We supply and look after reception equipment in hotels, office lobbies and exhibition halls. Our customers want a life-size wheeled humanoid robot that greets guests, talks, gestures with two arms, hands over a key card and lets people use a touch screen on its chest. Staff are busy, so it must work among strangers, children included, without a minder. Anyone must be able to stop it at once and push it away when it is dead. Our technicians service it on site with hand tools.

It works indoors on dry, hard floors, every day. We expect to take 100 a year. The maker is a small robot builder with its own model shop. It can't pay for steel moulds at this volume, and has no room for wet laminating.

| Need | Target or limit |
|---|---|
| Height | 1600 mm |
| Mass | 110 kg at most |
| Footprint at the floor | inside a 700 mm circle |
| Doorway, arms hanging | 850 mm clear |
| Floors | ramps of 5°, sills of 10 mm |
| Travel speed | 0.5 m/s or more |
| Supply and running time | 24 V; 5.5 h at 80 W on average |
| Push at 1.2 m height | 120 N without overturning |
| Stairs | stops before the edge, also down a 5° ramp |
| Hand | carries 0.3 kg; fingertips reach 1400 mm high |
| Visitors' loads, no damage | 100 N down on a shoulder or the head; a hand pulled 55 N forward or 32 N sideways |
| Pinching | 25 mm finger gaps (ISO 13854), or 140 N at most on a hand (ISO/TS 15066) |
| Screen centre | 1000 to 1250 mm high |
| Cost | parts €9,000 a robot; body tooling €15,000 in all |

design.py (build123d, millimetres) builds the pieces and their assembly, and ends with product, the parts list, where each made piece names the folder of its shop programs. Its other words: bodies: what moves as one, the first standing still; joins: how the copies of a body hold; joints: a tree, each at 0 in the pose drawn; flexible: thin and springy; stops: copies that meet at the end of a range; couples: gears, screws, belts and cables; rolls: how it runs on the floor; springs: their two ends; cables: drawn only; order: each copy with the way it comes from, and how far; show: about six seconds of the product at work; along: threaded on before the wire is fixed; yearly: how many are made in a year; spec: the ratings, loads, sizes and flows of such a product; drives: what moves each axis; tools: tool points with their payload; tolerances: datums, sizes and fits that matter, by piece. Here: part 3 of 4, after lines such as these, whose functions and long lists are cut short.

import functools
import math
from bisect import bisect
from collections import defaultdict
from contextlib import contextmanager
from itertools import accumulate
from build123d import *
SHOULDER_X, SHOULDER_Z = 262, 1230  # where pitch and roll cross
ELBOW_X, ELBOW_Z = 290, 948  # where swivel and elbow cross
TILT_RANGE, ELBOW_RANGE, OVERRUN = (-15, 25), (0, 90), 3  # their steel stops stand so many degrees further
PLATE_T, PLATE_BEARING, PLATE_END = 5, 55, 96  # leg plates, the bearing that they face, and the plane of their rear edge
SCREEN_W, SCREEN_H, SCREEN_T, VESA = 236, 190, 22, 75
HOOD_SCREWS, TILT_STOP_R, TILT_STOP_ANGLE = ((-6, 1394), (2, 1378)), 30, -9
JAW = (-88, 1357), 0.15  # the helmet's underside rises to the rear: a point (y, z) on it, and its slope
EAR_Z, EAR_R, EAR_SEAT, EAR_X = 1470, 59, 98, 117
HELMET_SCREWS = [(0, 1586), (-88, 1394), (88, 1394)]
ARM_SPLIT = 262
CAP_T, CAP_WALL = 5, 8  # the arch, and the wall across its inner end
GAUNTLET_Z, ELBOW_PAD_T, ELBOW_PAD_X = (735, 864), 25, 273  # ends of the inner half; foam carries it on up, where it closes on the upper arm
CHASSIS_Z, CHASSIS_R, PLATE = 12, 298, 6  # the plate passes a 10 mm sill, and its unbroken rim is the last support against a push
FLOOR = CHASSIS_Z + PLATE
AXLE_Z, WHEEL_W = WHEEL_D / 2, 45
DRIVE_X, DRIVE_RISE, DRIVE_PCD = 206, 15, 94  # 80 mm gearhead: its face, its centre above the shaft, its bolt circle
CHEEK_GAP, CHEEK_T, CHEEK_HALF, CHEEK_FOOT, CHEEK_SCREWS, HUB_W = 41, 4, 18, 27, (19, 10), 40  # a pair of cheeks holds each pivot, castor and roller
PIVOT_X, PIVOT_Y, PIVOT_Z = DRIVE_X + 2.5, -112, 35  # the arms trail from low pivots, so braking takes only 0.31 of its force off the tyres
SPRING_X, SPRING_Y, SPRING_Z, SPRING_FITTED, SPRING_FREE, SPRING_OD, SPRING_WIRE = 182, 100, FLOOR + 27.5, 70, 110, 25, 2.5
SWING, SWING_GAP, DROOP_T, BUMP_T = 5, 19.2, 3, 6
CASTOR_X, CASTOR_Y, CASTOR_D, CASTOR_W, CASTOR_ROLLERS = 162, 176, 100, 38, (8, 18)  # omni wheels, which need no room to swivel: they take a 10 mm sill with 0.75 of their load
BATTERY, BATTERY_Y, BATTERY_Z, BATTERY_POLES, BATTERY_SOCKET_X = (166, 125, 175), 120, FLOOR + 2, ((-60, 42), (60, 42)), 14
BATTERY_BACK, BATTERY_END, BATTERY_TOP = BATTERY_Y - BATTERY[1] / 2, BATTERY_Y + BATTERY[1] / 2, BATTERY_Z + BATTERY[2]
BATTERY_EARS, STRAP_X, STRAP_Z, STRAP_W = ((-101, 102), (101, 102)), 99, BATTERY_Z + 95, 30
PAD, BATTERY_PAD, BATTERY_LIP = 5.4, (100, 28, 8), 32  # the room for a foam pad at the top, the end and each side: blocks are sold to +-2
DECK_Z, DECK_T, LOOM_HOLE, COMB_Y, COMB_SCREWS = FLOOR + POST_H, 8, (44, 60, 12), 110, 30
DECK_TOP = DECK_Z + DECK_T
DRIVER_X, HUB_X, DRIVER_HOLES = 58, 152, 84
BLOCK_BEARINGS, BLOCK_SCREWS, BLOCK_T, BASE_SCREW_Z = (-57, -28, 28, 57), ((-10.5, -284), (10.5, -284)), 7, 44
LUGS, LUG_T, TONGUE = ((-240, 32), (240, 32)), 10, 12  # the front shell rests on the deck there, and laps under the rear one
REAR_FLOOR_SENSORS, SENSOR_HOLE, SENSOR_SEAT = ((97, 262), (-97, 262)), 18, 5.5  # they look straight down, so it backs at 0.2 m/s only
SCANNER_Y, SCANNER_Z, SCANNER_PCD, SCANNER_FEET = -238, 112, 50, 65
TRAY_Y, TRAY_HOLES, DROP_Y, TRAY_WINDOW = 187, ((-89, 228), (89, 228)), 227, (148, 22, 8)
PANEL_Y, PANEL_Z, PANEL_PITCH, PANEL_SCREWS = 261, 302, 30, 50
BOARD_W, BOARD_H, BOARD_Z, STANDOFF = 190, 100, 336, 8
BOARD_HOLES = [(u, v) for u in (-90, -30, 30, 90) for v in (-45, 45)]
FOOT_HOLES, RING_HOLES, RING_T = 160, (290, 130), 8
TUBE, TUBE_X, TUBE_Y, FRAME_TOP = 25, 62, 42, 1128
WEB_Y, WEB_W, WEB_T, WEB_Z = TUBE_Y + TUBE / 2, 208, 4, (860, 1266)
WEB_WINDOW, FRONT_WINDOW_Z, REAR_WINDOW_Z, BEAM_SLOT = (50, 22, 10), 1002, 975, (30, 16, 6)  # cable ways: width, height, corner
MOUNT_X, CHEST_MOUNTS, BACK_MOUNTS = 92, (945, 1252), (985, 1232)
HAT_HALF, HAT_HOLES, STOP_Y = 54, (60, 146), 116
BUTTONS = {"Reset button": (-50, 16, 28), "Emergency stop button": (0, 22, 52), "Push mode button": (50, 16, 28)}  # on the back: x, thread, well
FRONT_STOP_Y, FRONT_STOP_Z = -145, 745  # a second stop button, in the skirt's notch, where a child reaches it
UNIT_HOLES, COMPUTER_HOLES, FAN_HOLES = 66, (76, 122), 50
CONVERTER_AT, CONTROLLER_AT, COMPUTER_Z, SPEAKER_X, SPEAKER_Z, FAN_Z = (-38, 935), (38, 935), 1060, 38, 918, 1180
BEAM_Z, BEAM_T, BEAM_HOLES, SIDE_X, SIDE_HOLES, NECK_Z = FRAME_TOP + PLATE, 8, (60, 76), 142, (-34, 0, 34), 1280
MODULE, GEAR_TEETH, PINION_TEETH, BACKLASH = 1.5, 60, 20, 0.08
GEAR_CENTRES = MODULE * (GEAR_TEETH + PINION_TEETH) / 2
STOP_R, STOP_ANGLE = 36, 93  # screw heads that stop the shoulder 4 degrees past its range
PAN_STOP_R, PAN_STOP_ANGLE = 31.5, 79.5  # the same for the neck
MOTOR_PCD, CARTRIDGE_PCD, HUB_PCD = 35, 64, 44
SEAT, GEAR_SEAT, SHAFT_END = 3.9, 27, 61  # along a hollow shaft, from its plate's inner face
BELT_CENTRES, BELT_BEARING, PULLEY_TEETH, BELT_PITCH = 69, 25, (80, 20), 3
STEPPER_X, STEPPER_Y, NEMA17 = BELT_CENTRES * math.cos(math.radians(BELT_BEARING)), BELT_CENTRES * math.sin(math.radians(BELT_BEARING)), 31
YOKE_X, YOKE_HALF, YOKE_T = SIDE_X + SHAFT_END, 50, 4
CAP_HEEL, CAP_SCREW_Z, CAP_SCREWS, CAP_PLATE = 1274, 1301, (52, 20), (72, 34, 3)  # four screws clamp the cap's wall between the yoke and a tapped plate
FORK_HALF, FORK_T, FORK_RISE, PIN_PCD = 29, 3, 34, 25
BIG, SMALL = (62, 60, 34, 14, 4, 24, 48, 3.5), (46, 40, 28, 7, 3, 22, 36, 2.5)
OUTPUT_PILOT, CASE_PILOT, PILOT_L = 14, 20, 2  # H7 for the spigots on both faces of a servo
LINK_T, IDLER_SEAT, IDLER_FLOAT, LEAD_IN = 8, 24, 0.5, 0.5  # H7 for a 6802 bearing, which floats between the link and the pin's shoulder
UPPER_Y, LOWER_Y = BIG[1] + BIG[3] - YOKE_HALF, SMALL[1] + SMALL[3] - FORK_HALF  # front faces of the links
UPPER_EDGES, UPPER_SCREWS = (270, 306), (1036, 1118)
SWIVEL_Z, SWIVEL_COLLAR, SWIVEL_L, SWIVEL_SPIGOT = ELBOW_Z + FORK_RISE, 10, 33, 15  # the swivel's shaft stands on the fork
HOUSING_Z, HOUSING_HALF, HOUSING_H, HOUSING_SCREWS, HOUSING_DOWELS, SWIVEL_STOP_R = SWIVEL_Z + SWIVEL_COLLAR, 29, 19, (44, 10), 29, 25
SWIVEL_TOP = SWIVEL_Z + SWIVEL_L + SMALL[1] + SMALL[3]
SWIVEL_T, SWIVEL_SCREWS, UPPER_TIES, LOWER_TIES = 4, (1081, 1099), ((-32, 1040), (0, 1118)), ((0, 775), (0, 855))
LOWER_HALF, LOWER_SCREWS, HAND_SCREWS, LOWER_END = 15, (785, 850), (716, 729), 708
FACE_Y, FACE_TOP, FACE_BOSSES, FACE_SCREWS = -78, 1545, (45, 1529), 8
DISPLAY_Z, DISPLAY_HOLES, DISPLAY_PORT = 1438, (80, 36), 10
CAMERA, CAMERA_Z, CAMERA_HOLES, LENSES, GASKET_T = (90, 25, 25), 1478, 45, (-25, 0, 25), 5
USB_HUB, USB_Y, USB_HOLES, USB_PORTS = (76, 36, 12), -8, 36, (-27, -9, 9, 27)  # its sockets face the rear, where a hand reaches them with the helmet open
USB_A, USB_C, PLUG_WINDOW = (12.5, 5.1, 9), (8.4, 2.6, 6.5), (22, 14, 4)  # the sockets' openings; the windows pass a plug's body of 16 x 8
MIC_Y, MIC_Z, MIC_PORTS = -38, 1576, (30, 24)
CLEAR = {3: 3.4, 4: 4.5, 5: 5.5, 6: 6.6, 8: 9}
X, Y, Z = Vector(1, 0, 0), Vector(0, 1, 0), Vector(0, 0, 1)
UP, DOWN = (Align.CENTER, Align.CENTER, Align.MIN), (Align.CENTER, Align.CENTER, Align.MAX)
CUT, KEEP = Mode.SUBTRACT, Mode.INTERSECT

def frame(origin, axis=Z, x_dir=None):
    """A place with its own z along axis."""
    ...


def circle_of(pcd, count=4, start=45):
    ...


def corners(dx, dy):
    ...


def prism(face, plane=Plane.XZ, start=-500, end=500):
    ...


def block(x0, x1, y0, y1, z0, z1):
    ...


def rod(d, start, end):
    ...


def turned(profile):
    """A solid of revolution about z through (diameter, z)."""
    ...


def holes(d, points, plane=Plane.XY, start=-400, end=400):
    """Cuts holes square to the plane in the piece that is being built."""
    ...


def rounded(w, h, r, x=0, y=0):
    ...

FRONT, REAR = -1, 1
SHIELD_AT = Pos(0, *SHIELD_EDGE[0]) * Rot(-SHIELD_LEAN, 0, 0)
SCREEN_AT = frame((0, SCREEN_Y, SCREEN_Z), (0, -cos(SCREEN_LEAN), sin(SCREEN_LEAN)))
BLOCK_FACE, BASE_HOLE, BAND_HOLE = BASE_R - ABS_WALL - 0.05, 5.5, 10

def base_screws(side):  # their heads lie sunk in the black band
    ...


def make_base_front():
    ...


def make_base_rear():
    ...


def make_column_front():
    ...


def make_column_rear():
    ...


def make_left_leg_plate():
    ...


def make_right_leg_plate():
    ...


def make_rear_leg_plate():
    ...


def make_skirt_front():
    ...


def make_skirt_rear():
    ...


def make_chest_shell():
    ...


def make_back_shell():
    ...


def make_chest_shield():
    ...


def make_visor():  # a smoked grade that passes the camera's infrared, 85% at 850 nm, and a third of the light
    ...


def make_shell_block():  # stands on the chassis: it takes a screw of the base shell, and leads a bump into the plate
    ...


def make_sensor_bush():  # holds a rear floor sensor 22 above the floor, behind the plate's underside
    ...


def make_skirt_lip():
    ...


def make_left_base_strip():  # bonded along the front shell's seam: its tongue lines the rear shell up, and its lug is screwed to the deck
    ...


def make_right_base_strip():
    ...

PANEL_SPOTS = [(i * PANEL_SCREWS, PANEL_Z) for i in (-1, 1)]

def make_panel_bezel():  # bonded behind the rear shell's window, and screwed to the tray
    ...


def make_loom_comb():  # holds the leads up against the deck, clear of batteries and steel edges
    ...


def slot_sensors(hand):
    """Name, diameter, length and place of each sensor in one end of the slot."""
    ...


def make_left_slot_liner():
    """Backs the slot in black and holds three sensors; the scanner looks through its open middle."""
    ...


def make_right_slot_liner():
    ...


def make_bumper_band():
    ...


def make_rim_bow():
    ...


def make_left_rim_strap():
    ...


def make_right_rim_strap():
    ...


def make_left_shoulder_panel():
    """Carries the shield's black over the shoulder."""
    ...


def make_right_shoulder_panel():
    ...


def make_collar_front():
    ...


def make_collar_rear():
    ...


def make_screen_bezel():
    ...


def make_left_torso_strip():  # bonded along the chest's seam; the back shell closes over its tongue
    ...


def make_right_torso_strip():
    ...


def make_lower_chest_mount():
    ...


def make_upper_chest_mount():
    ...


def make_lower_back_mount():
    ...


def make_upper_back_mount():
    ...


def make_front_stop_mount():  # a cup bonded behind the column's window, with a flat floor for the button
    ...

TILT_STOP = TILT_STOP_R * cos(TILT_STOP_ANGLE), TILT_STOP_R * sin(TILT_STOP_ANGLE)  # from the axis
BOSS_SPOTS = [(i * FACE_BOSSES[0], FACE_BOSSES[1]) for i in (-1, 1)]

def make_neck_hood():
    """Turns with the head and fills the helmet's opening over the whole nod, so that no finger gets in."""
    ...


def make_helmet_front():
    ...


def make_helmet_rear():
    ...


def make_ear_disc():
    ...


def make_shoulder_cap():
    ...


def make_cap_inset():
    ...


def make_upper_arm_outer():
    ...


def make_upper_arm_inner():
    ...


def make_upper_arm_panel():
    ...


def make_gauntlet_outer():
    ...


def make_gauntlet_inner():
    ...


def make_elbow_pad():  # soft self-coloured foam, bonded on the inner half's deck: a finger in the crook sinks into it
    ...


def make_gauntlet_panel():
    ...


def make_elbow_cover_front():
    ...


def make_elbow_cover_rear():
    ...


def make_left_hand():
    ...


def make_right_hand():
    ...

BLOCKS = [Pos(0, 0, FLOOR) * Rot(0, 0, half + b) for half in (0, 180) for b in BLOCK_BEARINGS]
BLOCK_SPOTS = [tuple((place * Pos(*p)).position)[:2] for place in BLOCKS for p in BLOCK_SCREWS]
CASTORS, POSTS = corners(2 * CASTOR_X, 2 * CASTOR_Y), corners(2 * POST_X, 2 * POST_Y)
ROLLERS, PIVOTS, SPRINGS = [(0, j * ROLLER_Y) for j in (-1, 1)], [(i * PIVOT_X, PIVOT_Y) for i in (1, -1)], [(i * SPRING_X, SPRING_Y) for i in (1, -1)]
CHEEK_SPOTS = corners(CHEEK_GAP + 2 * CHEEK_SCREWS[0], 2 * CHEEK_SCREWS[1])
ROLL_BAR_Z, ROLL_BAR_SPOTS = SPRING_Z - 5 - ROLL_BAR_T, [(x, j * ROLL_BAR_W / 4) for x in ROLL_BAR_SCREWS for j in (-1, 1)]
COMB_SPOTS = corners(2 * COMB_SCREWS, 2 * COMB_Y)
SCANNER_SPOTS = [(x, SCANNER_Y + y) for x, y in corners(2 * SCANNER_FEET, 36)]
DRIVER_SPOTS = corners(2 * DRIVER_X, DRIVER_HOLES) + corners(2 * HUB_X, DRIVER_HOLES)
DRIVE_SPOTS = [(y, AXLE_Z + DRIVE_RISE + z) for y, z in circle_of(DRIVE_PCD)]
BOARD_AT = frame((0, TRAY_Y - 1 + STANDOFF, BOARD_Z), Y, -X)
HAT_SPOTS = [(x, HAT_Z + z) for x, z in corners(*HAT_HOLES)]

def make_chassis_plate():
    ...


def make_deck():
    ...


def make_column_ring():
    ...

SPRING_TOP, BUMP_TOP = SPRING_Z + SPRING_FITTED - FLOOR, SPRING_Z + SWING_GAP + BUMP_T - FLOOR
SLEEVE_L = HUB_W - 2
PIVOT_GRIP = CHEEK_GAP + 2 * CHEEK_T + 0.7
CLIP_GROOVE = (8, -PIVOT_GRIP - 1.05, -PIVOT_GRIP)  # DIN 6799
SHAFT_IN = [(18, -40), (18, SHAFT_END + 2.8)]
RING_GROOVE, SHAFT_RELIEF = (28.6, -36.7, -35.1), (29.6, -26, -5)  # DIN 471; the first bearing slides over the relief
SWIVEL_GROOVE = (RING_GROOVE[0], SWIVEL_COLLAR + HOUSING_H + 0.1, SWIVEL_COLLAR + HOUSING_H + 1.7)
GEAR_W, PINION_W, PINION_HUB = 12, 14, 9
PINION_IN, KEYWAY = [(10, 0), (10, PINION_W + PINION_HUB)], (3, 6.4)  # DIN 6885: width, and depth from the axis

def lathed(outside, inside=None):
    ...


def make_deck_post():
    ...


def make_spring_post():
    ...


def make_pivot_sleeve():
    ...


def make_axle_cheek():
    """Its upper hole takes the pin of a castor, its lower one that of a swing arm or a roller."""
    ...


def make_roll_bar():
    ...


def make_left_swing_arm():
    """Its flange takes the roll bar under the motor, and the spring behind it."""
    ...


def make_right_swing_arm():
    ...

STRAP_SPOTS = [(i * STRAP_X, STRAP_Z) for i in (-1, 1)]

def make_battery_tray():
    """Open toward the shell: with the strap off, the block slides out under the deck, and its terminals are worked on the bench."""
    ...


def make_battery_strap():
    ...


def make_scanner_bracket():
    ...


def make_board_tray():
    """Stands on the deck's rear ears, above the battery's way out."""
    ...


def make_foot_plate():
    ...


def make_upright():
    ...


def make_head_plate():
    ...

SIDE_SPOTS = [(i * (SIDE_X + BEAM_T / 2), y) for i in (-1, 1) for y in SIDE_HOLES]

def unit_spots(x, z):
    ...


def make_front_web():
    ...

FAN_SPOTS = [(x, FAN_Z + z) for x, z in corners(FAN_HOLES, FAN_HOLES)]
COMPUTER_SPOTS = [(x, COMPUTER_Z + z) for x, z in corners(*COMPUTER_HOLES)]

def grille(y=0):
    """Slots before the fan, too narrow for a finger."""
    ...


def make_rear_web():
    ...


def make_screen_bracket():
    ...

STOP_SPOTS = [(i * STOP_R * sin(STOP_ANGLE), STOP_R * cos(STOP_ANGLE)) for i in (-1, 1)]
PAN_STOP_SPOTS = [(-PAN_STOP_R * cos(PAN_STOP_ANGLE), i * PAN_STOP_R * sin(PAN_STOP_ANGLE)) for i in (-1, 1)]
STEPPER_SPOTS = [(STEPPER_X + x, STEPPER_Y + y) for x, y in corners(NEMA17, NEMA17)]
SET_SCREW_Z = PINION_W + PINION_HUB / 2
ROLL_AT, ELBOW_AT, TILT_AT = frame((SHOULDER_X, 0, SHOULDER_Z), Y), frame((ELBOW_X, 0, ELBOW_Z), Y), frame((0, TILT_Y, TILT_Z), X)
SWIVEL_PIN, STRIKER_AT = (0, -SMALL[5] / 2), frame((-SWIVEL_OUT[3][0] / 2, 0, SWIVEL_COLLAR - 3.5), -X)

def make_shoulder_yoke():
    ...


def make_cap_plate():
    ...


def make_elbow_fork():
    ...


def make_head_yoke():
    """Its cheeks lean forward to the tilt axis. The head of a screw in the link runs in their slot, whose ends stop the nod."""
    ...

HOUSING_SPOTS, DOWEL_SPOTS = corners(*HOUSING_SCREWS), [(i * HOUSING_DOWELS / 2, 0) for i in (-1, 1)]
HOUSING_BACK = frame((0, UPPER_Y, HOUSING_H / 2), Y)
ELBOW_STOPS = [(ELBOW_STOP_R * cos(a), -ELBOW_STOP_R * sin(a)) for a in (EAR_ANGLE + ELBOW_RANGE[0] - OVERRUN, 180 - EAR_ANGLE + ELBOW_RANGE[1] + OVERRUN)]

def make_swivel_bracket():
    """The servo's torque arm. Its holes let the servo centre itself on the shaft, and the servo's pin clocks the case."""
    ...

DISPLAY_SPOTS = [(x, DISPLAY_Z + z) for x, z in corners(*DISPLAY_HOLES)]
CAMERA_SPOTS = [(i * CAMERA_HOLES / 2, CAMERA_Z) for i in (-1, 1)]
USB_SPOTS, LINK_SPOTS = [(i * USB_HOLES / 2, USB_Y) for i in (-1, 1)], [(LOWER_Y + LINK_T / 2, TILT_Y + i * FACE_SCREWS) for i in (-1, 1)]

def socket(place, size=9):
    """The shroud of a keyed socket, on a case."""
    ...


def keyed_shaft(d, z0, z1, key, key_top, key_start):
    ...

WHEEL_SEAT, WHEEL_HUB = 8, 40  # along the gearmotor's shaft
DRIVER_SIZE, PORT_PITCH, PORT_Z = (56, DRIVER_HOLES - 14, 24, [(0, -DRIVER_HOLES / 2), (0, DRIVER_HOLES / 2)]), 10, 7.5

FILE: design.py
UNITS = {"Wheel driver": (*DRIVER_SIZE, {-1: (-2, 2), 1: (-1, 1)}), "Sensor hub": (*DRIVER_SIZE, {-1: (-2, -1, 1, 2), 1: (-2, -1, 1, 2)}),
         "Converter": (64, 54, 30, unit_spots(0, 0), {-1: (1,), 1: (-2, 1, 2)}), "Motion controller": (70, 54, 24, unit_spots(0, 0), {-1: (-2, -1, 1), 1: (-3, -2, -1, 1, 2)}),
         "Computer": (150, 110, 44, corners(*COMPUTER_HOLES), {-1: (2,), 1: (-5, -2, -1, 0, 1, 2, 5)}), "Speaker": (62, 54, 42, unit_spots(0, 0), {-1: (-1, 1)})}


def make_unit(name):
    """A cased unit on a flange with fixing holes."""
    w, h, high, spots, ports = UNITS[name]
    with BuildPart() as part:
        with BuildSketch():
            RectangleRounded(w, h + 26, 3)
        extrude(amount=3)
        with BuildSketch():
            RectangleRounded(w, h, 4)
        extrude(amount=high)
        add([socket(frame((n * PORT_PITCH, end * h / 2, PORT_Z), Y * end)) for end, places in ports.items() for n in places])
        holes(CLEAR[4], spots)
    return part.part


def make_wheel_driver():
    with BuildPart() as part:
        add([make_unit("Wheel driver"), socket(Pos(0, 0, DRIVER_SIZE[2]), 11)])
    return part.part


def make_speaker():
    with BuildPart() as part:
        add(make_unit("Speaker"))
        add(turned([(0, 42), (48, 42), (16, 34), (0, 37)]), mode=CUT)
    return part.part


def make_fan():
    with BuildPart() as part:
        with BuildSketch():
            RectangleRounded(60, 60, 4)
            Circle(28.5, mode=CUT)
            Circle(13)
            with PolarLocations(21, 7):
                Rectangle(17, 1.5, rotation=15)
        extrude(amount=15)
        holes(CLEAR[4], corners(FAN_HOLES, FAN_HOLES))
    return part.part


def make_fan_guard():
    with BuildPart() as part:
        with BuildSketch():
            RectangleRounded(60, 60, 4)
            add(grille(), mode=CUT)
        extrude(amount=1)
        holes(CLEAR[4], corners(FAN_HOLES, FAN_HOLES))
    return part.part


def usb_socket(size, mouth, out):
    return frame(mouth, out) * prism(rounded(*size[:2], 1), Plane.XY, -size[2], 0)


def make_module(w, h, t, d=0, spots=(), windows=(), sockets=()):
    """A flat unit with tapped holes in its back, which lies on z = 0, windows in its face, and its sockets."""
    with BuildPart() as part:
        with BuildSketch():
            RectangleRounded(w, h, min(h / 6, 5))
        extrude(amount=t)
        if spots:
            holes(d, spots, start=0, end=2 * d)
        for x, y, wide, high in windows:
            add(prism(rounded(wide, high, high / 2 - 0.1, x, y), Plane.XY, t - 0.8, t), mode=CUT)
        for opening in sockets:
            add(opening, mode=CUT)
    return part.part


def make_face_display():
    return make_module(96, 52, 9, 3, corners(*DISPLAY_HOLES), sockets=[usb_socket(USB_C, (0, DISPLAY_PORT, 0), -Z)])


def make_depth_camera():
    return make_module(*CAMERA, 3, [(x, 0) for x, z in CAMERA_SPOTS], [(x, 0, 10, 10) for x in LENSES], [usb_socket(USB_C, (0, 0, 0), -Z)])


def make_usb_hub():
    """The computer's lead goes into the first socket."""
    return make_module(*USB_HUB, 3, [(x, 0) for x, y in USB_SPOTS], sockets=[usb_socket(USB_A if k else USB_C, (x, USB_HUB[1] / 2, USB_HUB[2] / 2), Y) for k, x in enumerate(USB_PORTS)])


def make_microphone_array():
    return make_module(48, 44, 9, sockets=[usb_socket(USB_C, (0, 22, 5), Y)])


def make_microphone_gasket():
    with BuildPart() as part:
        Box(44, 40, 2, align=DOWN)
        holes(3, corners(*MIC_PORTS))
    return part.part


def make_panel_part(d, head, high, depth):
    return lathed([(d, -depth), (d, 0), (head, 0), (head, high - 1), (head - 2, high)])


def make_stop_button():
    return turned([(0, -42), (22, -42), (22, 0), (30, 0), (30, 8), (22, 10), (22, 18), (40, 18), (40, 26, 5), (0, 30)])


def make_panel_nut(d):
    with BuildPart() as part:
        with BuildSketch():
            RegularPolygon(d / 2 + 2.5, 6, major_radius=False)
            Circle(d / 2, mode=CUT)
        extrude(amount=4)
    return part.part


PITCH_PORTS = {"sides": -128, "top": -116}  # along the motor, from its flange


def make_pitch_gearmotor():
    with BuildPart() as part:
        add(lathed([(40, -136), (40, -108), (42, -108), (42, 0), (24.96, 0), (24.96, 2)]))
        add([socket(frame(way * 20 + Z * PITCH_PORTS[place], way)) for way, place in ((X, "sides"), (-X, "sides"), (Y, "top"))])
        holes(10.04, [(0, 0)], start=-20, end=2)
        holes(4, circle_of(MOTOR_PCD), start=-10, end=0)
    return part.part


PINION_Z = GEAR_SEAT - GEAR_W - 1


def make_pitch_gearmotor_shaft():
    with BuildPart() as part:
        add(keyed_shaft(9.98, -19.9, PINION_Z + PINION_W + PINION_HUB, KEYWAY[0] - 0.02, KEYWAY[1] - 0.2, PINION_Z + 1))
        add(rod(13, (0, 0, 2.2), (0, 0, PINION_Z)))
    return part.part


def pilot_and_pin(pilot, pcd, pin):
    """What locates a servo's face; it stands on z = 0."""
    return [Pos(x, 0) * lathed([(d - 0.03, 0), (d - 0.03, PILOT_L - 0.4), (d - 0.8, PILOT_L)]) for x, d in ((0, pilot), (pcd / 2, pin))]


def make_servo_case(servo):
    """Its back lies on z = 0; the small size has a hollow shaft."""
    with BuildPart() as part:
        add(lathed([(servo[0] - 2, 0), (servo[0], 1), (servo[0], servo[1] - 2), (servo[0] - 4, servo[1])]))
        add([Rot(180, 0, 0) * p for p in pilot_and_pin(CASE_PILOT, servo[6], servo[7])])
        add(block(-7, 7, servo[0] / 2 - 2, servo[0] / 2 + 4, 6, 16))  # bus socket
        holes(servo[2] + 0.06, [(0, 0)], start=servo[1] - 14, end=servo[1])
        holes(servo[4], circle_of(servo[6]), start=0, end=9)
        if servo is SMALL:
            holes(10, [(0, 0)])
        else:
            add(block(-7, 7, 2 - servo[0] / 2, -6 - servo[0] / 2, 6, 16))  # and its inlet, opposite
    return part.part


def make_servo_output(servo):
    top = servo[1] + servo[3]
    with BuildPart() as part:
        add(lathed([(servo[2], servo[1] - 14), (servo[2], top - 0.5), (servo[2] - 1, top)]))
        add([Pos(0, 0, top) * p for p in pilot_and_pin(OUTPUT_PILOT, servo[5], servo[7])])
        holes(servo[4], circle_of(servo[5]), start=top - 11, end=top)
        if servo is SMALL:
            holes(10, [(0, 0)])
    return part.part


STEPPER_PORTS = [frame((-6, 6, -62), -Z), frame((-6, -6, -62), -Z), frame((-21, -9, -56), -X)]


def make_stepper():
    with BuildPart() as part:
        Box(42, 42, 62, align=DOWN)
        chamfer(part.edges().filter_by(Axis.Z), 4)
        Cylinder(11, 2, align=UP)
        add([socket(place) for place in STEPPER_PORTS])
        holes(5.04, [(0, 0)], start=-20, end=2)
        holes(3, corners(NEMA17, NEMA17), start=-6, end=0)
    return part.part


def make_stepper_shaft():
    with BuildPart() as part:
        add(rod(5, (0, 0, -20), (0, 0, GEAR_SEAT - 1)))
        add(block(2, 3, -3, 3, 6, 30), mode=CUT)
    return part.part


PULLEY_D = [teeth * BELT_PITCH / math.pi - 0.76 for teeth in PULLEY_TEETH]  # HTD 3M, over the teeth


def pulley_rim(d):
    return [(d + 5, 0), (d + 5, 1), (d, 1), (d, GEAR_W - 1), (d + 5, GEAR_W - 1), (d + 5, GEAR_W)]


def make_neck_pulley():
    with BuildPart() as part:
        add(lathed(pulley_rim(PULLEY_D[0]), [(34, 0), (34, GEAR_W)]))
        holes(CLEAR[5], circle_of(HUB_PCD, start=0))
        holes(6, [(-PAN_STOP_R, 0)])
    return part.part


def make_stepper_pulley():
    with BuildPart() as part:
        add(lathed([(16, -6), (16, 0), *pulley_rim(PULLEY_D[1])]))
        holes(5, [(0, 0)])
        holes(3, [(0, -3)], Plane.YZ, 0, 9)
    return part.part


def make_neck_belt():
    def loop(grow):
        (a, b), far = (d / 2 + grow for d in PULLEY_D), Vector(BELT_CENTRES, 0)
        lean = (a - b) / BELT_CENTRES
        up, down = (Vector(lean, i * math.sqrt(1 - lean ** 2)) for i in (1, -1))
        return Face(Wire([Edge.make_three_point_arc(up * a, (-a, 0), down * a), Edge.make_line(down * a, far + down * b),
                          Edge.make_three_point_arc(far + down * b, far + X * b, far + up * b), Edge.make_line(far + up * b, up * a)]))
    with BuildPart() as part:
        extrude(loop(1.3), 9, dir=Z)
        extrude(loop(0), 9, dir=Z, mode=CUT)
    return part.part


# ---------------------------------------------------------------- where every copy sits, in the order in which it goes on
PLACES, BODIES, JOINS, STEPS, SCREWS = defaultdict(list), defaultdict(list, base=[]), [], [[]], {}
HERE, SIDES = Location(), {"left": Location(), "right": Rot(0, 0, 180)}


def turn(place, vector):
    return (Location((0, 0, 0), place.orientation) * Pos(vector)).position


def listed(vector):
    return [round(v, 4) + 0 for v in vector]


def copy(name, place, body="base"):
    PLACES[name].append(place)
    BODIES[body].append(f"{name}-{len(PLACES[name])}")
    return BODIES[body][-1]


def step(copies, way=None, travel=0, **more):
    STEPS[-1].append({"put": copies, **({"from": listed(way), "travel": travel} if way else {}), **more})


def put(name, place, way=None, travel=0, body="base", **joined):
    """One copy in a step of its own; joined names the kind of join and what it joins."""
    new = copy(name, place, body)
    step([new], way, travel)
    JOINS.extend([new, other, kind] for kind, others in joined.items() for other in ([others] if isinstance(others, str) else others))
    return new


@contextmanager
def bench(name, way, travel, pilot=None):
    """What is built aside, and then goes on as one. pilot: the way back out of its seat, if it ends by moving onto a spigot."""
    STEPS.append([])
    yield
    steps = STEPS.pop()
    STEPS[-1].append({"group": name, "steps": steps})
    if pilot:
        step(["@" + name], path=[listed(pilot * (PILOT_L + 0.2)), listed(way * travel)])
    else:
        step(["@" + name], way, travel)


def screws(kind, d, length, place, spots, body="base", side_way=None):
    """Screws at spots of the plane that their heads bear on; side_way: from where they are brought, if not along their axis."""
    name, out = f"{kind} screw {'' if kind == 'Tapping' else 'M'}{d}x{length}" + " with nylon patch" * (kind != "Tapping"), turn(place, Z)
    SCREWS[name] = kind, d, length
    new = [copy(name, place * Pos(*p), body) for p in spots]
    if side_way:
        step(new, path=[listed(out * (length + 8)), listed(side_way)])
    else:
        step(new, out, length + 8)
    return new


def above(z, side=HERE):
    return side * Pos(0, 0, z)


def below(z, spots):
    """The underside at a height, and plan spots as seen from there."""
    return Pos(0, 0, z) * Rot(180, 0, 0), [(x, -y) for x, y in spots]


def facing(way, y, spots):
    """An upright face at y that looks to the FRONT or the REAR, and (x, z) spots on it."""
    return frame((0, y, 0), Y * way, X * -way), [(-way * x, z) for x, z in spots]


def flipped(place, z):
    return place * Pos(0, 0, z) * Rot(0, 180, 0)


def edging(name, *places):
    step([copy(name, place) for place in places], in_place="wound")  # pushed onto the edge, round the window


def bearing(size, place, way, travel, outer_body, inner_body):
    """Its outer ring is a slip fit in an H7 seat, and is shut in there."""
    outer, inner = copy(f"Bearing {size} outer ring", place, outer_body), copy(f"Bearing {size} inner ring", place, inner_body)
    step([outer, inner], way, travel)
    return inner


def unit(names, place, way, travel, bodies):
    """The fixed and moving parts of one bought unit."""
    parts = [copy(name, place, body) for name, body in zip(names, bodies)]
    step(parts, way, travel)
    return parts


def panel_part(name, place, panel, nut):
    put(name, place, turn(place, Z), 60)
    put(nut, flipped(place, -panel), -turn(place, Z), 45)


MOTORS, GEARS, SPRUNG, TYRES, STOPS = {}, {}, {}, [], []
# Among the pressed joins, inserts are knurled and set hot, stand-offs and nuts clinched, and cable bushes ribbed


def cheeks(x, y):
    step([copy("Axle cheek", Pos(x, y, FLOOR) * Rot(0, 0, a) * Pos(CHEEK_GAP / 2, 0)) for a in (0, 180)], Z, 50)


def cheek_screws(x, y):
    screws("Button", 5, 10, Pos(x, y, FLOOR + CHEEK_T), CHEEK_SPOTS)


def axle_pin(x, y, z, out):
    head = frame((x, y, z), out) * Pos(0, 0, CHEEK_GAP / 2 + CHEEK_T)
    pin = put("Pivot pin", head, out, PIVOT_GRIP + 8)
    put("Pivot clip", head * Pos(0, 0, CLIP_GROOVE[1] + 0.02) * Rot(0, 0, -90 * out.X), Z, 25, snap=pin)


def idle_wheel(name, body, x, y, z):
    """A castor or a roller is pinned between its cheeks on the bench, and comes off with four screws."""
    with bench(body, Z, 110):
        wheel = put(name, frame((x, y, z), X), body=body)
        cheeks(x, y)
        axle_pin(x, y, z, X)
    cheek_screws(x, y)
    return wheel

def build_drive(hand, side, i):
    """side turns the left one's parts to the other side; i is 1 on the left, and keeps the pivot ahead of the axle on both."""
    out, wheel, axle, pivot = turn(side, X), f"{hand} wheel", side * frame((DRIVE_X, 0, AXLE_Z), X), side * frame((PIVOT_X, i * PIVOT_Y, PIVOT_Z), X)
    with bench(f"{hand} drive", Z, 40):
        arm = put(f"{hand.title()} swing arm", HERE, body="swing arms")
        sleeve = put("Pivot sleeve", pivot * Pos(0, 0, -SLEEVE_L / 2), -out, 45, "swing arms", weld=arm)
        put("Pivot bush", pivot * Pos(0, 0, SLEEVE_L / 2), out, 20, "swing arms", press=sleeve)
        put("Pivot bush", flipped(pivot, -SLEEVE_L / 2), -out, 20, "swing arms", press=sleeve)
        MOTORS[wheel] = unit(("Wheel gearmotor", "Wheel gearmotor shaft"), axle, -out, 60, ("swing arms", wheel))
        screws("Button", 6, 16, side * frame((DRIVE_X + 5, 0, 0), X), DRIVE_SPOTS, "swing arms")
        TYRES.insert(0, [wheel, put("Drive wheel", axle, out, 60, wheel)])
        put("Hub washer", axle * Pos(0, 0, WHEEL_SEAT + WHEEL_HUB), out, 20, wheel)
        screws("Cap", 5, 12, axle * Pos(0, 0, WHEEL_SEAT + WHEEL_HUB + 2), [(0, 0)], wheel)
    screws("Button", 5, 10, *below(ROLL_BAR_Z, [(i * x, y) for x, y in ROLL_BAR_SPOTS]), "swing arms")
    return arm


def build_suspension():
    """With the spring posts out, the arms lift until a wheel slides off over the plate."""
    for x, y in PIVOTS:
        cheeks(x, y)
        cheek_screws(x, y)
    droops = [put("Droop buffer", Pos(x, y, FLOOR), Z, 30) for x, y in SPRINGS]
    with bench("drive", Z, 220):
        put("Roll bar", above(ROLL_BAR_Z), body="swing arms")
        arms = [build_drive(hand, side, i) for (hand, side), i in zip(SIDES.items(), (1, -1))]
    for (hand, side), pivot, (x, y), arm, droop in zip(SIDES.items(), PIVOTS, SPRINGS, arms, droops):
        axle_pin(*pivot, PIVOT_Z, turn(side, X))
        spring = put("Suspension spring", Pos(x, y, SPRING_Z), Z, 70)
        with bench(f"{hand} spring post", Z, 100):
            post = put("Spring post", Pos(x, y, FLOOR))
            bump = put("Bump buffer", Pos(x, y, FLOOR + BUMP_TOP - BUMP_T), -Z, 60, glue=post)
        SPRUNG[hand] = arm, spring, droop, bump
        screws("Countersunk", 6, 16, *below(CHASSIS_Z, [(x, y)]))


def build_chassis():
    chassis = put("Chassis plate", above(CHASSIS_Z))
    build_suspension()
    for k, (x, y) in enumerate(CASTORS, 1):
        TYRES.append([f"castor wheel {k}", idle_wheel("Castor wheel", f"castor wheel {k}", x, y, CASTOR_D / 2)])
    for k, place in enumerate(BLOCKS, 1):
        with bench(f"block {k}", Z, 40):
            foot = put("Shell block", place)
            put("Insert M4", place * frame((0, 0.05 - BLOCK_FACE, BASE_SCREW_Z - FLOOR), -Y), turn(place, -Y), 12, press=foot)
    screws("Button", 4, 12, above(FLOOR + BLOCK_T), BLOCK_SPOTS)
    for k, (x, y) in enumerate(REAR_FLOOR_SENSORS, 1):
        with bench(f"rear floor sensor {k}", Z, 30):
            bush = put("Sensor bush", Pos(x, y, FLOOR))
            put("Floor sensor", flipped(Pos(x, y), FLOOR + SENSOR_SEAT), -Z, 40, glue=bush)
        JOINS.append([bush, chassis, "glue"])
    for hand, side in SIDES.items():
        with bench(f"{hand} battery tray", Z, 190):
            tray = put("Battery tray", side)
            put("Battery pad", side * Pos(0, BATTERY_BACK + BATTERY_LIP / 2, BATTERY_TOP + PAD), turn(side, Y), 40, glue=tray)
            for x, z in STRAP_SPOTS:
                put("Clinch nut M5", side * frame((x, BATTERY_BACK - 2, z), -Y), turn(side, -Y), 5, press=tray)
        screws("Button", 5, 8, above(BATTERY_Z, side), BATTERY_EARS)
    step([copy("Deck post", Pos(x, y, FLOOR)) for x, y in POSTS], Z, 210)
    screws("Countersunk", 8, 20, *below(CHASSIS_Z, POSTS))
    with bench("deck", Z, 60):
        put("Deck", above(DECK_Z))
        edging("Deck edging", above(DECK_Z))
        for name, x in (("Wheel driver", DRIVER_X), ("Sensor hub", HUB_X)):
            step([copy(name, flipped(Pos(i * x, 0), DECK_Z)) for i in (1, -1)], -Z, 30)
        screws("Button", 4, 8, *below(DECK_Z - 3, DRIVER_SPOTS))
        step([copy("Loom comb", Pos(0, j * COMB_Y, DECK_Z)) for j in (1, -1)], -Z, 20)
        screws("Button", 4, 20, *below(DECK_Z - 15, COMB_SPOTS))
    screws("Cap", 8, 20, above(DECK_TOP), POSTS)


def build_column():
    with bench("frame", Z, 60):  # MIG fillet welds, in a jig
        foot = put("Foot plate", above(DECK_TOP))
        tubes = {(x, y): put("Upright", Pos(x, y, DECK_TOP + PLATE), Z, 30, weld=foot) for x, y in corners(2 * TUBE_X, 2 * TUBE_Y)}
        put("Head plate", above(FRAME_TOP), Z, 30, weld=tubes.values())
        put("Front web", frame((0, -WEB_Y, 0), -Y), -Y, 30, weld=[t for (x, y), t in tubes.items() if y < 0])
        put("Rear web", frame((0, WEB_Y + WEB_T, 0), -Y), Y, 30, weld=[t for (x, y), t in tubes.items() if y > 0])
    screws("Cap", 8, 16, above(DECK_TOP + PLATE), corners(FOOT_HOLES, FOOT_HOLES))
    edging("Web edging", frame((0, -WEB_Y, FRONT_WINDOW_Z), -Y), frame((0, WEB_Y, REAR_WINDOW_Z), Y))
    with bench("legs", Z, 1010):
        floor = put("Column ring", above(DECK_TOP))
        for x, y in corners(*RING_HOLES):
            put("Insert M4", flipped(Pos(x, y), DECK_TOP), -Z, 12, press=floor)
        with bench("column front", -Y, 200):
            front = put("Column front", HERE)
            put("Front stop mount", HERE, Y, 100, glue=front)
            panel_part("Emergency stop button", frame((0, FRONT_STOP_Y, FRONT_STOP_Z), -Y), 3, "Panel nut M22")
        JOINS.append([front, floor, "glue"])
        rear = put("Column rear", HERE, Y, 200, glue=floor)
        for name, bearing_ in (("Left leg plate", PLATE_BEARING), ("Right leg plate", -PLATE_BEARING)):
            put(name, Rot(0, 0, bearing_), turn(Rot(0, 0, bearing_), -Y), 140, glue=(front, rear))
        put("Rear leg plate", HERE, Y, 100, glue=rear)
        skirt = put("Skirt front", HERE, -Y, 180, glue=front)
        put("Skirt lip", HERE, -Y, 40, glue=skirt)
        put("Skirt rear", HERE, Y, 180, glue=rear)
    for x, y in corners(*RING_HOLES):
        screws("Button", 4, 16, *below(DECK_Z, [(x, y)]), side_way=X * x)


def build_base():
    with bench("power tray", Y, 100):
        tray, spots = put("Board tray", HERE), [(x, BOARD_Z + z) for x, z in BOARD_HOLES]
        for x, z in spots:
            put("Standoff", frame((x, TRAY_Y - 1, z), Y), -Y, 15, press=tray)
        for x, z in PANEL_SPOTS:
            put("Clinch nut M4", frame((x, PANEL_Y - 1, z), -Y), -Y, 5, press=tray)
        edging("Tray edging", Pos(0, DROP_Y, DECK_TOP))
        put("Power board", BOARD_AT, Y, 40)
        screws("Button", 3, 6, *facing(REAR, TRAY_Y - 1 + STANDOFF + 1.6, spots))
        panel_part("Main switch", frame((-PANEL_PITCH, PANEL_Y + 1, PANEL_Z), Y), 2, "Main switch nut")
        panel_part("Charge socket", frame((PANEL_PITCH, PANEL_Y + 1, PANEL_Z), Y), 2, "Panel nut M16")
        put("Ultrasonic sensor", frame((0, PANEL_Y + 1, PANEL_Z), Y), Y, 30, glue=tray)
    screws("Button", 5, 8, above(DECK_TOP + 2), TRAY_HOLES)
    for hand, side in SIDES.items():
        out = turn(side, Y)
        with bench(f"{hand} battery", out, 200):
            put("Battery", side * Pos(0, BATTERY_Y, BATTERY_Z))
            put("Battery lead", side * Pos(0, BATTERY_Y, BATTERY_TOP), Z, 15)
            screws("Button", 5, 8, side * Pos(0, BATTERY_Y, BATTERY_TOP + 5), BATTERY_POLES)
        with bench(f"{hand} strap", out, 200):
            strap = put("Battery strap", side)
            put("Battery pad", side * frame((0, BATTERY_END + PAD, STRAP_Z), Y), -out, 140, glue=strap)
            for i in (-1, 1):
                put("Battery pad", side * frame((i * (BATTERY[0] / 2 + PAD), BATTERY_Y, STRAP_Z), X * i), Z, 40, glue=strap)
        place, spots = facing(REAR, BATTERY_BACK + 2, STRAP_SPOTS)
        screws("Button", 5, 8, side * place, spots)
    for k, (x, y) in enumerate(ROLLERS, 1):
        idle_wheel("Tip roller", f"tip roller {k}", x, y, PIVOT_Z)
    with bench("scanner", -Y, 100):
        put("Scanner bracket", Pos(0, SCANNER_Y, FLOOR))
        put("Laser scanner", Pos(0, SCANNER_Y, SCANNER_Z), Z, 50)
        screws("Button", 3, 8, *below(SCANNER_Z - 2, [(x, y + SCANNER_Y) for x, y in circle_of(SCANNER_PCD, 3, 90)]))
    screws("Button", 4, 8, above(FLOOR + 2), SCANNER_SPOTS)
    for name, side in (("Base front", SIDES["left"]), ("Base rear", SIDES["right"])):
        way = turn(side, -Y)
        with bench(name.lower(), way, 330):
            shell = put(name, HERE)
            under = [put(strip_, side, way, 310, glue=shell) for strip_ in ("Ribbon switch", "Bumper foam")]
            put("Bumper band", side, way, 310, glue=under)
            for hand, i in (("Left", 1), ("Right", -1)) * (name == "Base front"):
                with bench(f"{hand.lower()} slot liner", Y, 260):
                    holder = put(f"{hand} slot liner", HERE)
                    for sensor, d, length, place in slot_sensors(i):
                        put(sensor, place, turn(place, Z), 50, glue=holder)
                JOINS.append([holder, shell, "glue"])
            for hand in ("Left", "Right") * (name == "Base front"):
                put(f"{hand} base strip", HERE, Y, 40, glue=shell)
            if name == "Base rear":
                put("Panel bezel", HERE, -Y, 300, glue=shell)
        for place in base_screws(FRONT):
            screws("Button", 4, 10, side * place, [(0, 0)])
        if name == "Base front":
            screws("Button", 4, 16, above(DECK_TOP + LUG_T), LUGS)
    screws("Button", 4, 8, *facing(REAR, PANEL_Y + 4, PANEL_SPOTS))


def press_bearing(place, way, travel, outer_body, shaft_body, shaft):
    """A 6806 goes onto its shaft by a sleeve on the inner ring, so that its balls take no force; a shoulder and a circlip hold it there."""
    JOINS.append([bearing(6806, place, way, travel, outer_body, shaft_body), shaft, "press"])


def hollow_axis(place, body, wheel, striker, clocked=0):
    """A hollow shaft with its gear or pulley, in which a screw's head strikes the stops. Bearings and circlip go on in the open, and the cartridge slides over them."""
    out = turn(place, Z)
    with bench(f"{body} shaft", out, 60):
        shaft = put("Hollow shaft", place, body=body)
        hub = place * Pos(0, 0, GEAR_SEAT - GEAR_W) * Rot(0, 0, clocked)
        driven = put(wheel, hub, -out, 75, body)
        screws("Cap", 6, 10, flipped(hub * Pos(*striker), 0), [(0, 0)], body)
        put("Shaft cable bush", place * Pos(0, 0, SHAFT_IN[1][1]), out, 15, body, press=shaft)
        screws("Cap", 5, 20, flipped(place, GEAR_SEAT - GEAR_W), circle_of(HUB_PCD, start=0), body)
    press_bearing(place * Pos(0, 0, SEAT - 7), -out, 50, "base", body, shaft)
    put("Bearing spacer", place * Pos(0, 0, SEAT - 31.9), -out, 45, body)
    press_bearing(place * Pos(0, 0, SEAT - 38.9), -out, 20, "base", body, shaft)
    put("Shaft circlip", place * Pos(0, 0, RING_GROOVE[1] + 0.05), -out, 12, body, snap=shaft)
    put("Bearing cartridge", place, -out, 50)
    screws("Cap", 4, 12, flipped(place, -6), circle_of(CARTRIDGE_PCD))
    return driven


def build_torso():
    put("Shoulder beam", above(BEAM_Z), Z, 150)
    edging("Beam edging", *[Pos(0, i * BEAM_HOLES[1] / 2, BEAM_Z) for i in (-1, 1)])
    screws("Cap", 6, 16, above(BEAM_Z + BEAM_T), corners(*BEAM_HOLES))
    for hand, side in SIDES.items():
        place, out, pinion = side * frame((SIDE_X, 0, SHOULDER_Z), X), turn(side, X), f"{hand} pinion"
        motor = place * Pos(0, -GEAR_CENTRES) * Rot(0, 0, 180 / PINION_TEETH)
        with bench(f"{hand} pitch drive", Z, 160):
            put("Side plate", place)
            MOTORS[f"{hand} pitch"] = copy("Pitch gearmotor", place * Pos(0, -GEAR_CENTRES)), copy("Pitch gearmotor shaft", motor, pinion)
            step(list(MOTORS[f"{hand} pitch"]), -out, 50)
            screws("Cap", 4, 16, place * Pos(0, -GEAR_CENTRES, BEAM_T), circle_of(MOTOR_PCD))
            screws("Cap", 4, 6, place * Pos(0, 0, BEAM_T), STOP_SPOTS)
            gear = hollow_axis(place, f"{hand} shoulder", "Pitch gear", circle_of(2 * STOP_R, 1)[0], 90 * (hand == "left"))
            GEARS[hand] = put("Pitch pinion", motor * Pos(0, 0, PINION_Z), out, 55, pinion), gear
            screws("Set", 4, 6, motor * frame((0, -10.99, PINION_Z + SET_SCREW_Z), -Y), [(0, 0)], pinion)
    screws("Cap", 4, 16, *below(BEAM_Z, SIDE_SPOTS))
    with bench("pan drive", Z, 90):
        place = above(NECK_Z)
        put("Neck plate", place)
        screws("Cap", 4, 6, above(NECK_Z + BEAM_T), PAN_STOP_SPOTS)
        pulley = hollow_axis(place, "neck", "Neck pulley", (-PAN_STOP_R, 0))
        MOTORS["pan"] = unit(("Pan stepper", "Pan stepper shaft"), place * Pos(STEPPER_X, STEPPER_Y), -Z, 35, ("base", "pan pulley"))
        screws("Button", 3, 12, above(NECK_Z + BEAM_T), STEPPER_SPOTS)
        hub = place * Pos(STEPPER_X, STEPPER_Y, GEAR_SEAT - GEAR_W)
        GEARS["pan"] = put("Stepper pulley", hub, Z, 30, "pan pulley"), pulley
        screws("Set", 3, 5, hub * frame((7, 0, -3), X), [(0, 0)], "pan pulley")
        step([copy("Neck belt", above(NECK_Z + GEAR_SEAT - GEAR_W + 1.5) * Rot(0, 0, BELT_BEARING))], in_place="wound")  # an endless belt, slipped on with the small pulley
    screws("Cap", 4, 16, above(NECK_Z + BEAM_T), SIDE_SPOTS)
    with bench("neck", Z, 30):
        put("Neck hood", HERE, body="neck")
        put("Head yoke", HERE, Z, 110, "neck")
        for i in (-1, 1):
            screws("Button", 3, 6, frame((i * (FORK_HALF + FORK_T + 3), 0, 0), X * i), [(y, i * z) for y, z in HOOD_SCREWS], "neck")
    screws("Button", 5, 10, above(NECK_Z + SHAFT_END + FORK_T), circle_of(HUB_PCD), "neck")
    face = WEB_Y + WEB_T
    for name, way, (x, z), spots in (("Converter", FRONT, CONVERTER_AT, None), ("Motion controller", FRONT, CONTROLLER_AT, None), ("Computer", REAR, (0, COMPUTER_Z), COMPUTER_SPOTS),
                                     ("Speaker", REAR, (-SPEAKER_X, SPEAKER_Z), None), ("Speaker", REAR, (SPEAKER_X, SPEAKER_Z), None)):
        put(name, frame((x, way * face, z), Y * way), Y * way, 50)
        screws("Button", 4, 8, *facing(way, way * (face + 3), spots or unit_spots(x, z)))
    put("Fan", frame((0, face, FAN_Z), Y), Y, 30)
    put("Fan guard", frame((0, face + 15, FAN_Z), Y), Y, 10)
    screws("Button", 4, 20, *facing(REAR, face + 16, FAN_SPOTS))
    put("Screen bracket", HERE, -Y, 80)
    screws("Button", 4, 6, *facing(FRONT, -face - 2, HAT_SPOTS))
    put("Touch screen", SCREEN_AT * Pos(0, 0, -SCREEN_T), turn(SCREEN_AT, Z), 40)
    screws("Button", 4, 8, flipped(SCREEN_AT, -SCREEN_T - 2), corners(VESA, VESA))


def close_torso():
    """After the arms, whose leads have been pushed through the shafts and plugged in."""
    face = WEB_Y + WEB_T
    with bench("chest", -Y, 200):
        shell = put("Chest shell", HERE)
        for name, z in zip(("Lower chest mount", "Upper chest mount"), CHEST_MOUNTS):
            mount = put(name, HERE, Y, 180, glue=shell)
            for i in (-1, 1):
                put("Insert M4", frame((i * MOUNT_X, -face, z), Y), Y, 12, press=mount)
        for hand in ("Left", "Right"):
            put(f"{hand} torso strip", HERE, Y, 40, glue=shell)
        panels = {hand: put(f"{hand} shoulder panel", HERE, Z, 80, glue=shell) for hand in ("Left", "Right")}
        shield = put("Chest shield", SHIELD_AT, turn(SHIELD_AT, -Y), 90, glue=shell)
        put("Screen bezel", HERE, Y, 180, glue=shield)
        for hand, panel in panels.items():
            put(f"{hand} rim strap", HERE, Vector(0, -1, 1).normalized(), 120, glue=(shield, panel))
        put("Rim bow", HERE, -Y, 60, glue=shield)
        put("Collar front", HERE, Z, 110, glue=shield)
    screws("Button", 4, 10, *facing(REAR, -WEB_Y, [(i * MOUNT_X, z) for i in (-1, 1) for z in CHEST_MOUNTS]))
    with bench("back", Y, 160):
        shell = put("Back shell", HERE)
        put("Lower back mount", HERE, -Y, 160, glue=shell)
        put("Upper back mount", HERE, -Y, 160, glue=shell)
        for name, (x, d, well) in BUTTONS.items():
            panel_part(name, frame((x, STOP_Y, BACK_MOUNTS[1]), Y), 3, f"Panel nut M{d}")
        put("Collar rear", HERE, Z, 110, glue=shell)
    screws("Cap", 4, 8, *facing(REAR, face + 4, [(i * MOUNT_X, z) for i in (-1, 1) for z in BACK_MOUNTS]))


def servo_on_link(name, size, place, moving, fixed, joint):
    """A link with its idler bearing and its servo; place is on the axis, with z from the servo to the link."""
    servo, out = BIG if size == "Large" else SMALL, turn(place, Z)
    place = place * Pos(0, 0, UPPER_Y if servo is BIG else LOWER_Y)
    plate = put(name, place, body=moving)
    bearing(6802, place * Pos(0, 0, LINK_T - 5), out, 12, moving, fixed)
    MOTORS[joint] = unit((f"{size} servo", f"{size} servo output"), flipped(place, 0), -out, 30, (moving, fixed))[::-1]
    screws("Cap", servo[4], 10, place * Pos(0, 0, LINK_T - servo[4] - 0.3), circle_of(servo[6]), moving)
    return plate


def close_fork(pin, servo, place, outside, body):
    screws("Button", servo[4], 10, flipped(place, -outside), circle_of(servo[5]), body)
    put(pin, place * Pos(0, 0, outside), turn(place, Z), 35, body)
    screws("Button", 3, 6, place * Pos(0, 0, outside + 2.5), circle_of(PIN_PCD, 3, 90), body)


def arm_shells(name, side, body, edge, y, seats, ties, inner_path):
    out = turn(side, X)
    outer = put(f"{name} outer", side, out, 110, body)
    screws("Cap", 4, 10, side * frame((edge + 3, 0, 0), X), [(y, z) for z in seats], body)
    step([copy(f"{name} inner", side, body)], path=[listed(turn(side, Vector(leg))) for leg in inner_path])
    screws("Tapping", 3.5, 13, side * frame((ARM_SPLIT + 3, 0, 0), X), ties, body)
    put(f"{name} panel", side, out, 115, body, snap=outer)


def build_swivel(side, upper, elbow, joint):
    """Shaft, housing, servo and fork are built aside and dowelled to the upper link; the servo's bracket is tightened last."""
    foot, seat, back = side * Pos(ELBOW_X, 0, SWIVEL_Z), side * Pos(ELBOW_X, 0, HOUSING_Z), turn(side, Y)
    with bench(joint, -back, 60):
        shaft = put("Swivel shaft", foot, body=elbow)
        put("Dowel 4x16", foot * STRIKER_AT * Pos(0, 0, -7.8), turn(side, -X), 20, elbow, press=shaft)
        put("Dowel 2.5x8", foot * Pos(*SWIVEL_PIN, -FORK_T), -Z, 12, elbow, press=shaft)
        press_bearing(seat, Z, 30, upper, elbow, shaft)
        with bench(f"{joint} housing", Z, 35):
            housing = put("Swivel housing", seat, body=upper)
            screws("Cap", 4, 6, flipped(seat * Pos(SWIVEL_STOP_R, 0), 0), [(0, 0)], upper)
            for p in DOWEL_SPOTS:
                put("Dowel 3x12", seat * HOUSING_BACK * Pos(*p, -4.8), back, 12, upper, press=housing)
        press_bearing(seat * Pos(0, 0, HOUSING_H - 7), Z, 20, upper, elbow, shaft)
        put("Shaft circlip", foot * Pos(0, 0, SWIVEL_GROOVE[1] + 0.05), Z, 10, elbow, snap=shaft)
        MOTORS[joint] = unit(("Small servo", "Small servo output"), side * frame((ELBOW_X, 0, SWIVEL_TOP), -Z, -Y), Z, 15, (upper, elbow))
        fork = put("Elbow fork", side * Pos(ELBOW_X, 0, ELBOW_Z), -Z, 30, elbow)
        screws("Cap", 3, 45, flipped(foot, -FORK_T), circle_of(SMALL[5]), elbow)
    screws("Button", 4, 16, seat * HOUSING_BACK * Pos(0, 0, LINK_T), HOUSING_SPOTS, upper)
    put("Swivel bracket", side, Z, 60, upper)
    screws("Cap", 4, 10, side * frame((0, UPPER_Y - SWIVEL_T, 0), -Y), [(ELBOW_X, z) for z in SWIVEL_SCREWS], upper)
    screws("Button", 3, 10, side * Pos(ELBOW_X, 0, SWIVEL_TOP + SWIVEL_T), circle_of(SMALL[6]), upper)
    return fork


def build_arm(hand, side):
    shoulder, upper, elbow, forearm = (f"{hand} {b}" for b in ("shoulder", "upper arm", "elbow", "forearm"))
    out, back, centre = turn(side, X), turn(side, Y), side * Pos(ELBOW_X, 0, ELBOW_Z)
    put("Shoulder yoke", side, out, 30, shoulder)
    screws("Button", 5, 12, side * frame((YOKE_X + YOKE_T, 0, SHOULDER_Z), X), circle_of(HUB_PCD), shoulder)
    with bench(f"{hand} arm", out, 120, back):
        servo_on_link("Upper link", "Large", side * ROLL_AT, upper, shoulder, f"{hand} roll")
        fork = build_swivel(side, upper, elbow, f"{hand} swivel")
        with bench(f"{hand} forearm link", -Z, 60, back):
            plate = servo_on_link("Forearm link", "Small", side * ELBOW_AT, forearm, elbow, f"{hand} elbow")
            for p, end, way in zip(ELBOW_STOPS, ELBOW_RANGE, (-1, 1)):
                dowel = put("Dowel 5x14", side * ELBOW_AT * Pos(*p, LOWER_Y), back, 16, forearm, press=plate)
                STOPS.append({"joint": f"{hand} elbow", "at": end + way * OVERRUN, "between": [dowel, fork]})
            put(f"{hand.title()} hand", side, -back, 60, forearm)
            screws("Tapping", 3.5, 19, side * frame((0, LOWER_Y + LINK_T, 0), Y), [(ELBOW_X, -z) for z in HAND_SCREWS], forearm)
        close_fork("Idler pin", SMALL, side * ELBOW_AT, FORK_HALF + FORK_T, elbow)
        arm_shells("Upper arm", side, upper, UPPER_EDGES[1], UPPER_Y + LINK_T / 2, UPPER_SCREWS, UPPER_TIES, [(-70, 0, 0)])
    close_fork("Roll pin", BIG, side * ROLL_AT, YOKE_HALF + YOKE_T, shoulder)
    put("Elbow cover front", centre, -back, 70, elbow, snap=fork)
    put("Elbow cover rear", centre, back, 50, elbow, snap=fork)
    arm_shells("Gauntlet", side, forearm, ELBOW_X + LOWER_HALF, LOWER_Y + LINK_T / 2, LOWER_SCREWS, LOWER_TIES, [(-5, 0, 0), (0, -150, 0)])
    put("Elbow pad", above(GAUNTLET_Z[1], side), -back, 130, forearm, glue=f"Gauntlet inner-{len(PLACES['Gauntlet inner'])}")
    with bench(f"{hand} cap", Z, 170):
        cap = put("Shoulder cap", side, body=shoulder)
        put("Cap plate", side * frame((YOKE_X + YOKE_T + CAP_WALL, 0, CAP_SCREW_Z), X), -Z, 170, shoulder, glue=cap)
        put("Cap inset", side, Z, 150, shoulder, glue=cap)
    screws("Button", 4, 16, side * frame((YOKE_X, 0, CAP_SCREW_Z), -X), corners(*CAP_SCREWS), shoulder)


def build_head():
    with bench("tilt drive", Z, 60, X):
        servo_on_link("Head link", "Tilt", TILT_AT, "head", "neck", "tilt")
    close_fork("Idler pin", SMALL, TILT_AT, FORK_HALF + FORK_T, "neck")
    striker, = screws("Cap", 6, 10, TILT_AT * Pos(0, 0, LOWER_Y + LINK_T), [TILT_STOP], "head")
    STOPS.extend({"joint": "tilt", "at": end + way * OVERRUN, "between": [striker, "Head yoke-1"]} for end, way in zip(TILT_RANGE, (-1, 1)))
    with bench("face", Z, 150):
        put("Face bracket", HERE, body="head")
        put("Face display", frame((0, FACE_Y, DISPLAY_Z), -Y), -Y, 20, "head")
        camera = put("Depth camera", frame((0, FACE_Y, CAMERA_Z), -Y), -Y, 20, "head")
        put("Camera gasket", frame((0, FACE_Y - CAMERA[2], CAMERA_Z), -Y), -Y, 10, "head", glue=camera)
        screws("Button", 3, 6, *facing(REAR, FACE_Y + 2, DISPLAY_SPOTS + CAMERA_SPOTS), "head")
        put("USB hub", Pos(0, USB_Y, FACE_TOP + 2), Z, 20, "head")
        screws("Button", 3, 6, *below(FACE_TOP, USB_SPOTS), "head")
    screws("Cap", 4, 10, above(FACE_TOP + 2), LINK_SPOTS, "head")
    with bench("helmet front", -Y, 150):
        front = put("Helmet front", HERE, body="head")
        for name, y, spots in (("Insert M3", 0, HELMET_SCREWS), ("Insert M4", FACE_Y, BOSS_SPOTS)):
            for x, z in spots:
                put(name, frame((x, y, z), Y), Y, 12, "head", glue=front)
        put("Visor", HERE, Vector(0, 1, JAW[1]).normalized(), 130, "head", glue=front)
        gasket = put("Microphone gasket", Pos(0, MIC_Y, MIC_Z), Y, 90, "head", glue=front)  # seals each capsule to its duct, and keeps the servo's noise from it
        put("Microphone array", flipped(Pos(0, MIC_Y), MIC_Z - 2), Y, 90, "head", glue=gasket)
    screws("Cap", 4, 8, *facing(REAR, FACE_Y + 2, BOSS_SPOTS), "head")
    put("Helmet rear", HERE, Y, 140, "head")
    screws("Cap", 3, 10, *facing(REAR, 4, HELMET_SCREWS), "head")
    for i in (1, -1):
        put("Ear disc", frame((i * EAR_SEAT, 0, EAR_Z), X * i), X * i, 30, "head", glue=front)


build_chassis()
build_column()
build_base()
build_torso()
for hand_, side_ in SIDES.items():
    build_arm(hand_, side_)
close_torso()
build_head()


def copies(name, piece):
    return [place * piece for place in PLACES[name]]


if __name__ == "__main__":
    assembly = Compound(children=[
        *copies("Base front", make_base_front()),  # Base front
        *copies("Base rear", make_base_rear()),  # Base rear
        *copies("Left leg plate", make_left_leg_plate()),  # Left leg plate
        *copies("Right leg plate", make_right_leg_plate()),  # Right leg plate
        *copies("Rear leg plate", make_rear_leg_plate()),  # Rear leg plate
        *copies("Skirt front", make_skirt_front()),  # Skirt front
        *copies("Skirt lip", make_skirt_lip()),  # Skirt lip
        *copies("Skirt rear", make_skirt_rear()),  # Skirt rear
        *copies("Chest shell", make_chest_shell()),  # Chest shell
        *copies("Back shell", make_back_shell()),  # Back shell
        *copies("Column front", make_column_front()),  # Column front
        *copies("Column rear", make_column_rear()),  # Column rear
        *copies("Chest shield", make_chest_shield()),  # Chest shield
        *copies("Column ring", make_column_ring()),  # Column ring
        *copies("Visor", make_visor()),  # Visor
        *copies("Bumper band", make_bumper_band()),  # Bumper band
        *copies("Collar front", make_collar_front()),  # Collar front
        *copies("Collar rear", make_collar_rear()),  # Collar rear
        *copies("Neck hood", make_neck_hood()),  # Neck hood
        *copies("Helmet front", make_helmet_front()),  # Helmet front
        *copies("Helmet rear", make_helmet_rear()),  # Helmet rear
        *copies("Gauntlet outer", make_gauntlet_outer()),  # Gauntlet outer
        *copies("Gauntlet inner", make_gauntlet_inner()),  # Gauntlet inner
        *copies("Elbow pad", make_elbow_pad()),  # Elbow pad
        *copies("Left hand", make_left_hand()),  # Left hand
        *copies("Right hand", make_right_hand()),  # Right hand
        *copies("Left shoulder panel", make_left_shoulder_panel()),  # Left shoulder panel
        *copies("Right shoulder panel", make_right_shoulder_panel()),  # Right shoulder panel
        *copies("Screen bezel", make_screen_bezel()),  # Screen bezel
        *copies("Ear disc", make_ear_disc()),  # Ear disc
        *copies("Cap inset", make_cap_inset()),  # Cap inset
        *copies("Upper arm panel", make_upper_arm_panel()),  # Upper arm panel
        *copies("Gauntlet panel", make_gauntlet_panel()),  # Gauntlet panel
        *copies("Shoulder cap", make_shoulder_cap()),  # Shoulder cap
        *copies("Rim bow", make_rim_bow()),  # Rim bow
        *copies("Left rim strap", make_left_rim_strap()),  # Left rim strap
        *copies("Right rim strap", make_right_rim_strap()),  # Right rim strap
        *copies("Upper arm outer", make_upper_arm_outer()),  # Upper arm outer
        *copies("Upper arm inner", make_upper_arm_inner()),  # Upper arm inner
        *copies("Left slot liner", make_left_slot_liner()),  # Left slot liner
        *copies("Right slot liner", make_right_slot_liner()),  # Right slot liner
        *copies("Elbow cover front", make_elbow_cover_front()),  # Elbow cover front
        *copies("Elbow cover rear", make_elbow_cover_rear()),  # Elbow cover rear
        *copies("Shell block", make_shell_block()),  # Shell block
        *copies("Sensor bush", make_sensor_bush()),  # Sensor bush
        *copies("Left base strip", make_left_base_strip()),  # Left base strip
        *copies("Right base strip", make_right_base_strip()),  # Right base strip
        *copies("Left torso strip", make_left_torso_strip()),  # Left torso strip
        *copies("Right torso strip", make_right_torso_strip()),  # Right torso strip
        *copies("Panel bezel", make_panel_bezel()),  # Panel bezel
        *copies("Loom comb", make_loom_comb()),  # Loom comb
        *copies("Lower chest mount", make_lower_chest_mount()),  # Lower chest mount
        *copies("Upper chest mount", make_upper_chest_mount()),  # Upper chest mount
        *copies("Lower back mount", make_lower_back_mount()),  # Lower back mount
        *copies("Upper back mount", make_upper_back_mount()),  # Upper back mount
        *copies("Front stop mount", make_front_stop_mount()),  # Front stop mount
        *copies("Chassis plate", make_chassis_plate()),  # Chassis plate
        *copies("Deck", make_deck()),  # Deck
        *copies("Foot plate", make_foot_plate()),  # Foot plate
        *copies("Upright", make_upright()),  # Upright
        *copies("Head plate", make_head_plate()),  # Head plate
        *copies("Front web", make_front_web()),  # Front web
        *copies("Rear web", make_rear_web()),  # Rear web
        *copies("Left swing arm", make_left_swing_arm()),  # Left swing arm
        *copies("Right swing arm", make_right_swing_arm()),  # Right swing arm
        *copies("Pivot sleeve", make_pivot_sleeve()),  # Pivot sleeve
        *copies("Battery tray", make_battery_tray()),  # Battery tray
        *copies("Battery strap", make_battery_strap()),  # Battery strap
        *copies("Scanner bracket", make_scanner_bracket()),  # Scanner bracket
        *copies("Board tray", make_board_tray()),  # Board tray

        *copies("Axle cheek", make_axle_cheek()),  # Axle cheek
        *copies("Roll bar", make_roll_bar()),  # Roll bar
        *copies("Screen bracket", make_screen_bracket()),  # Screen bracket
        *copies("Elbow fork", make_elbow_fork()),  # Elbow fork
        *copies("Head yoke", make_head_yoke()),  # Head yoke
        *copies("Shoulder yoke", make_shoulder_yoke()),  # Shoulder yoke
        *copies("Cap plate", make_cap_plate()),  # Cap plate
        *copies("Swivel bracket", make_swivel_bracket()),  # Swivel bracket
        *copies("Deck post", make_deck_post()),  # Deck post
        *copies("Spring post", make_spring_post()),  # Spring post
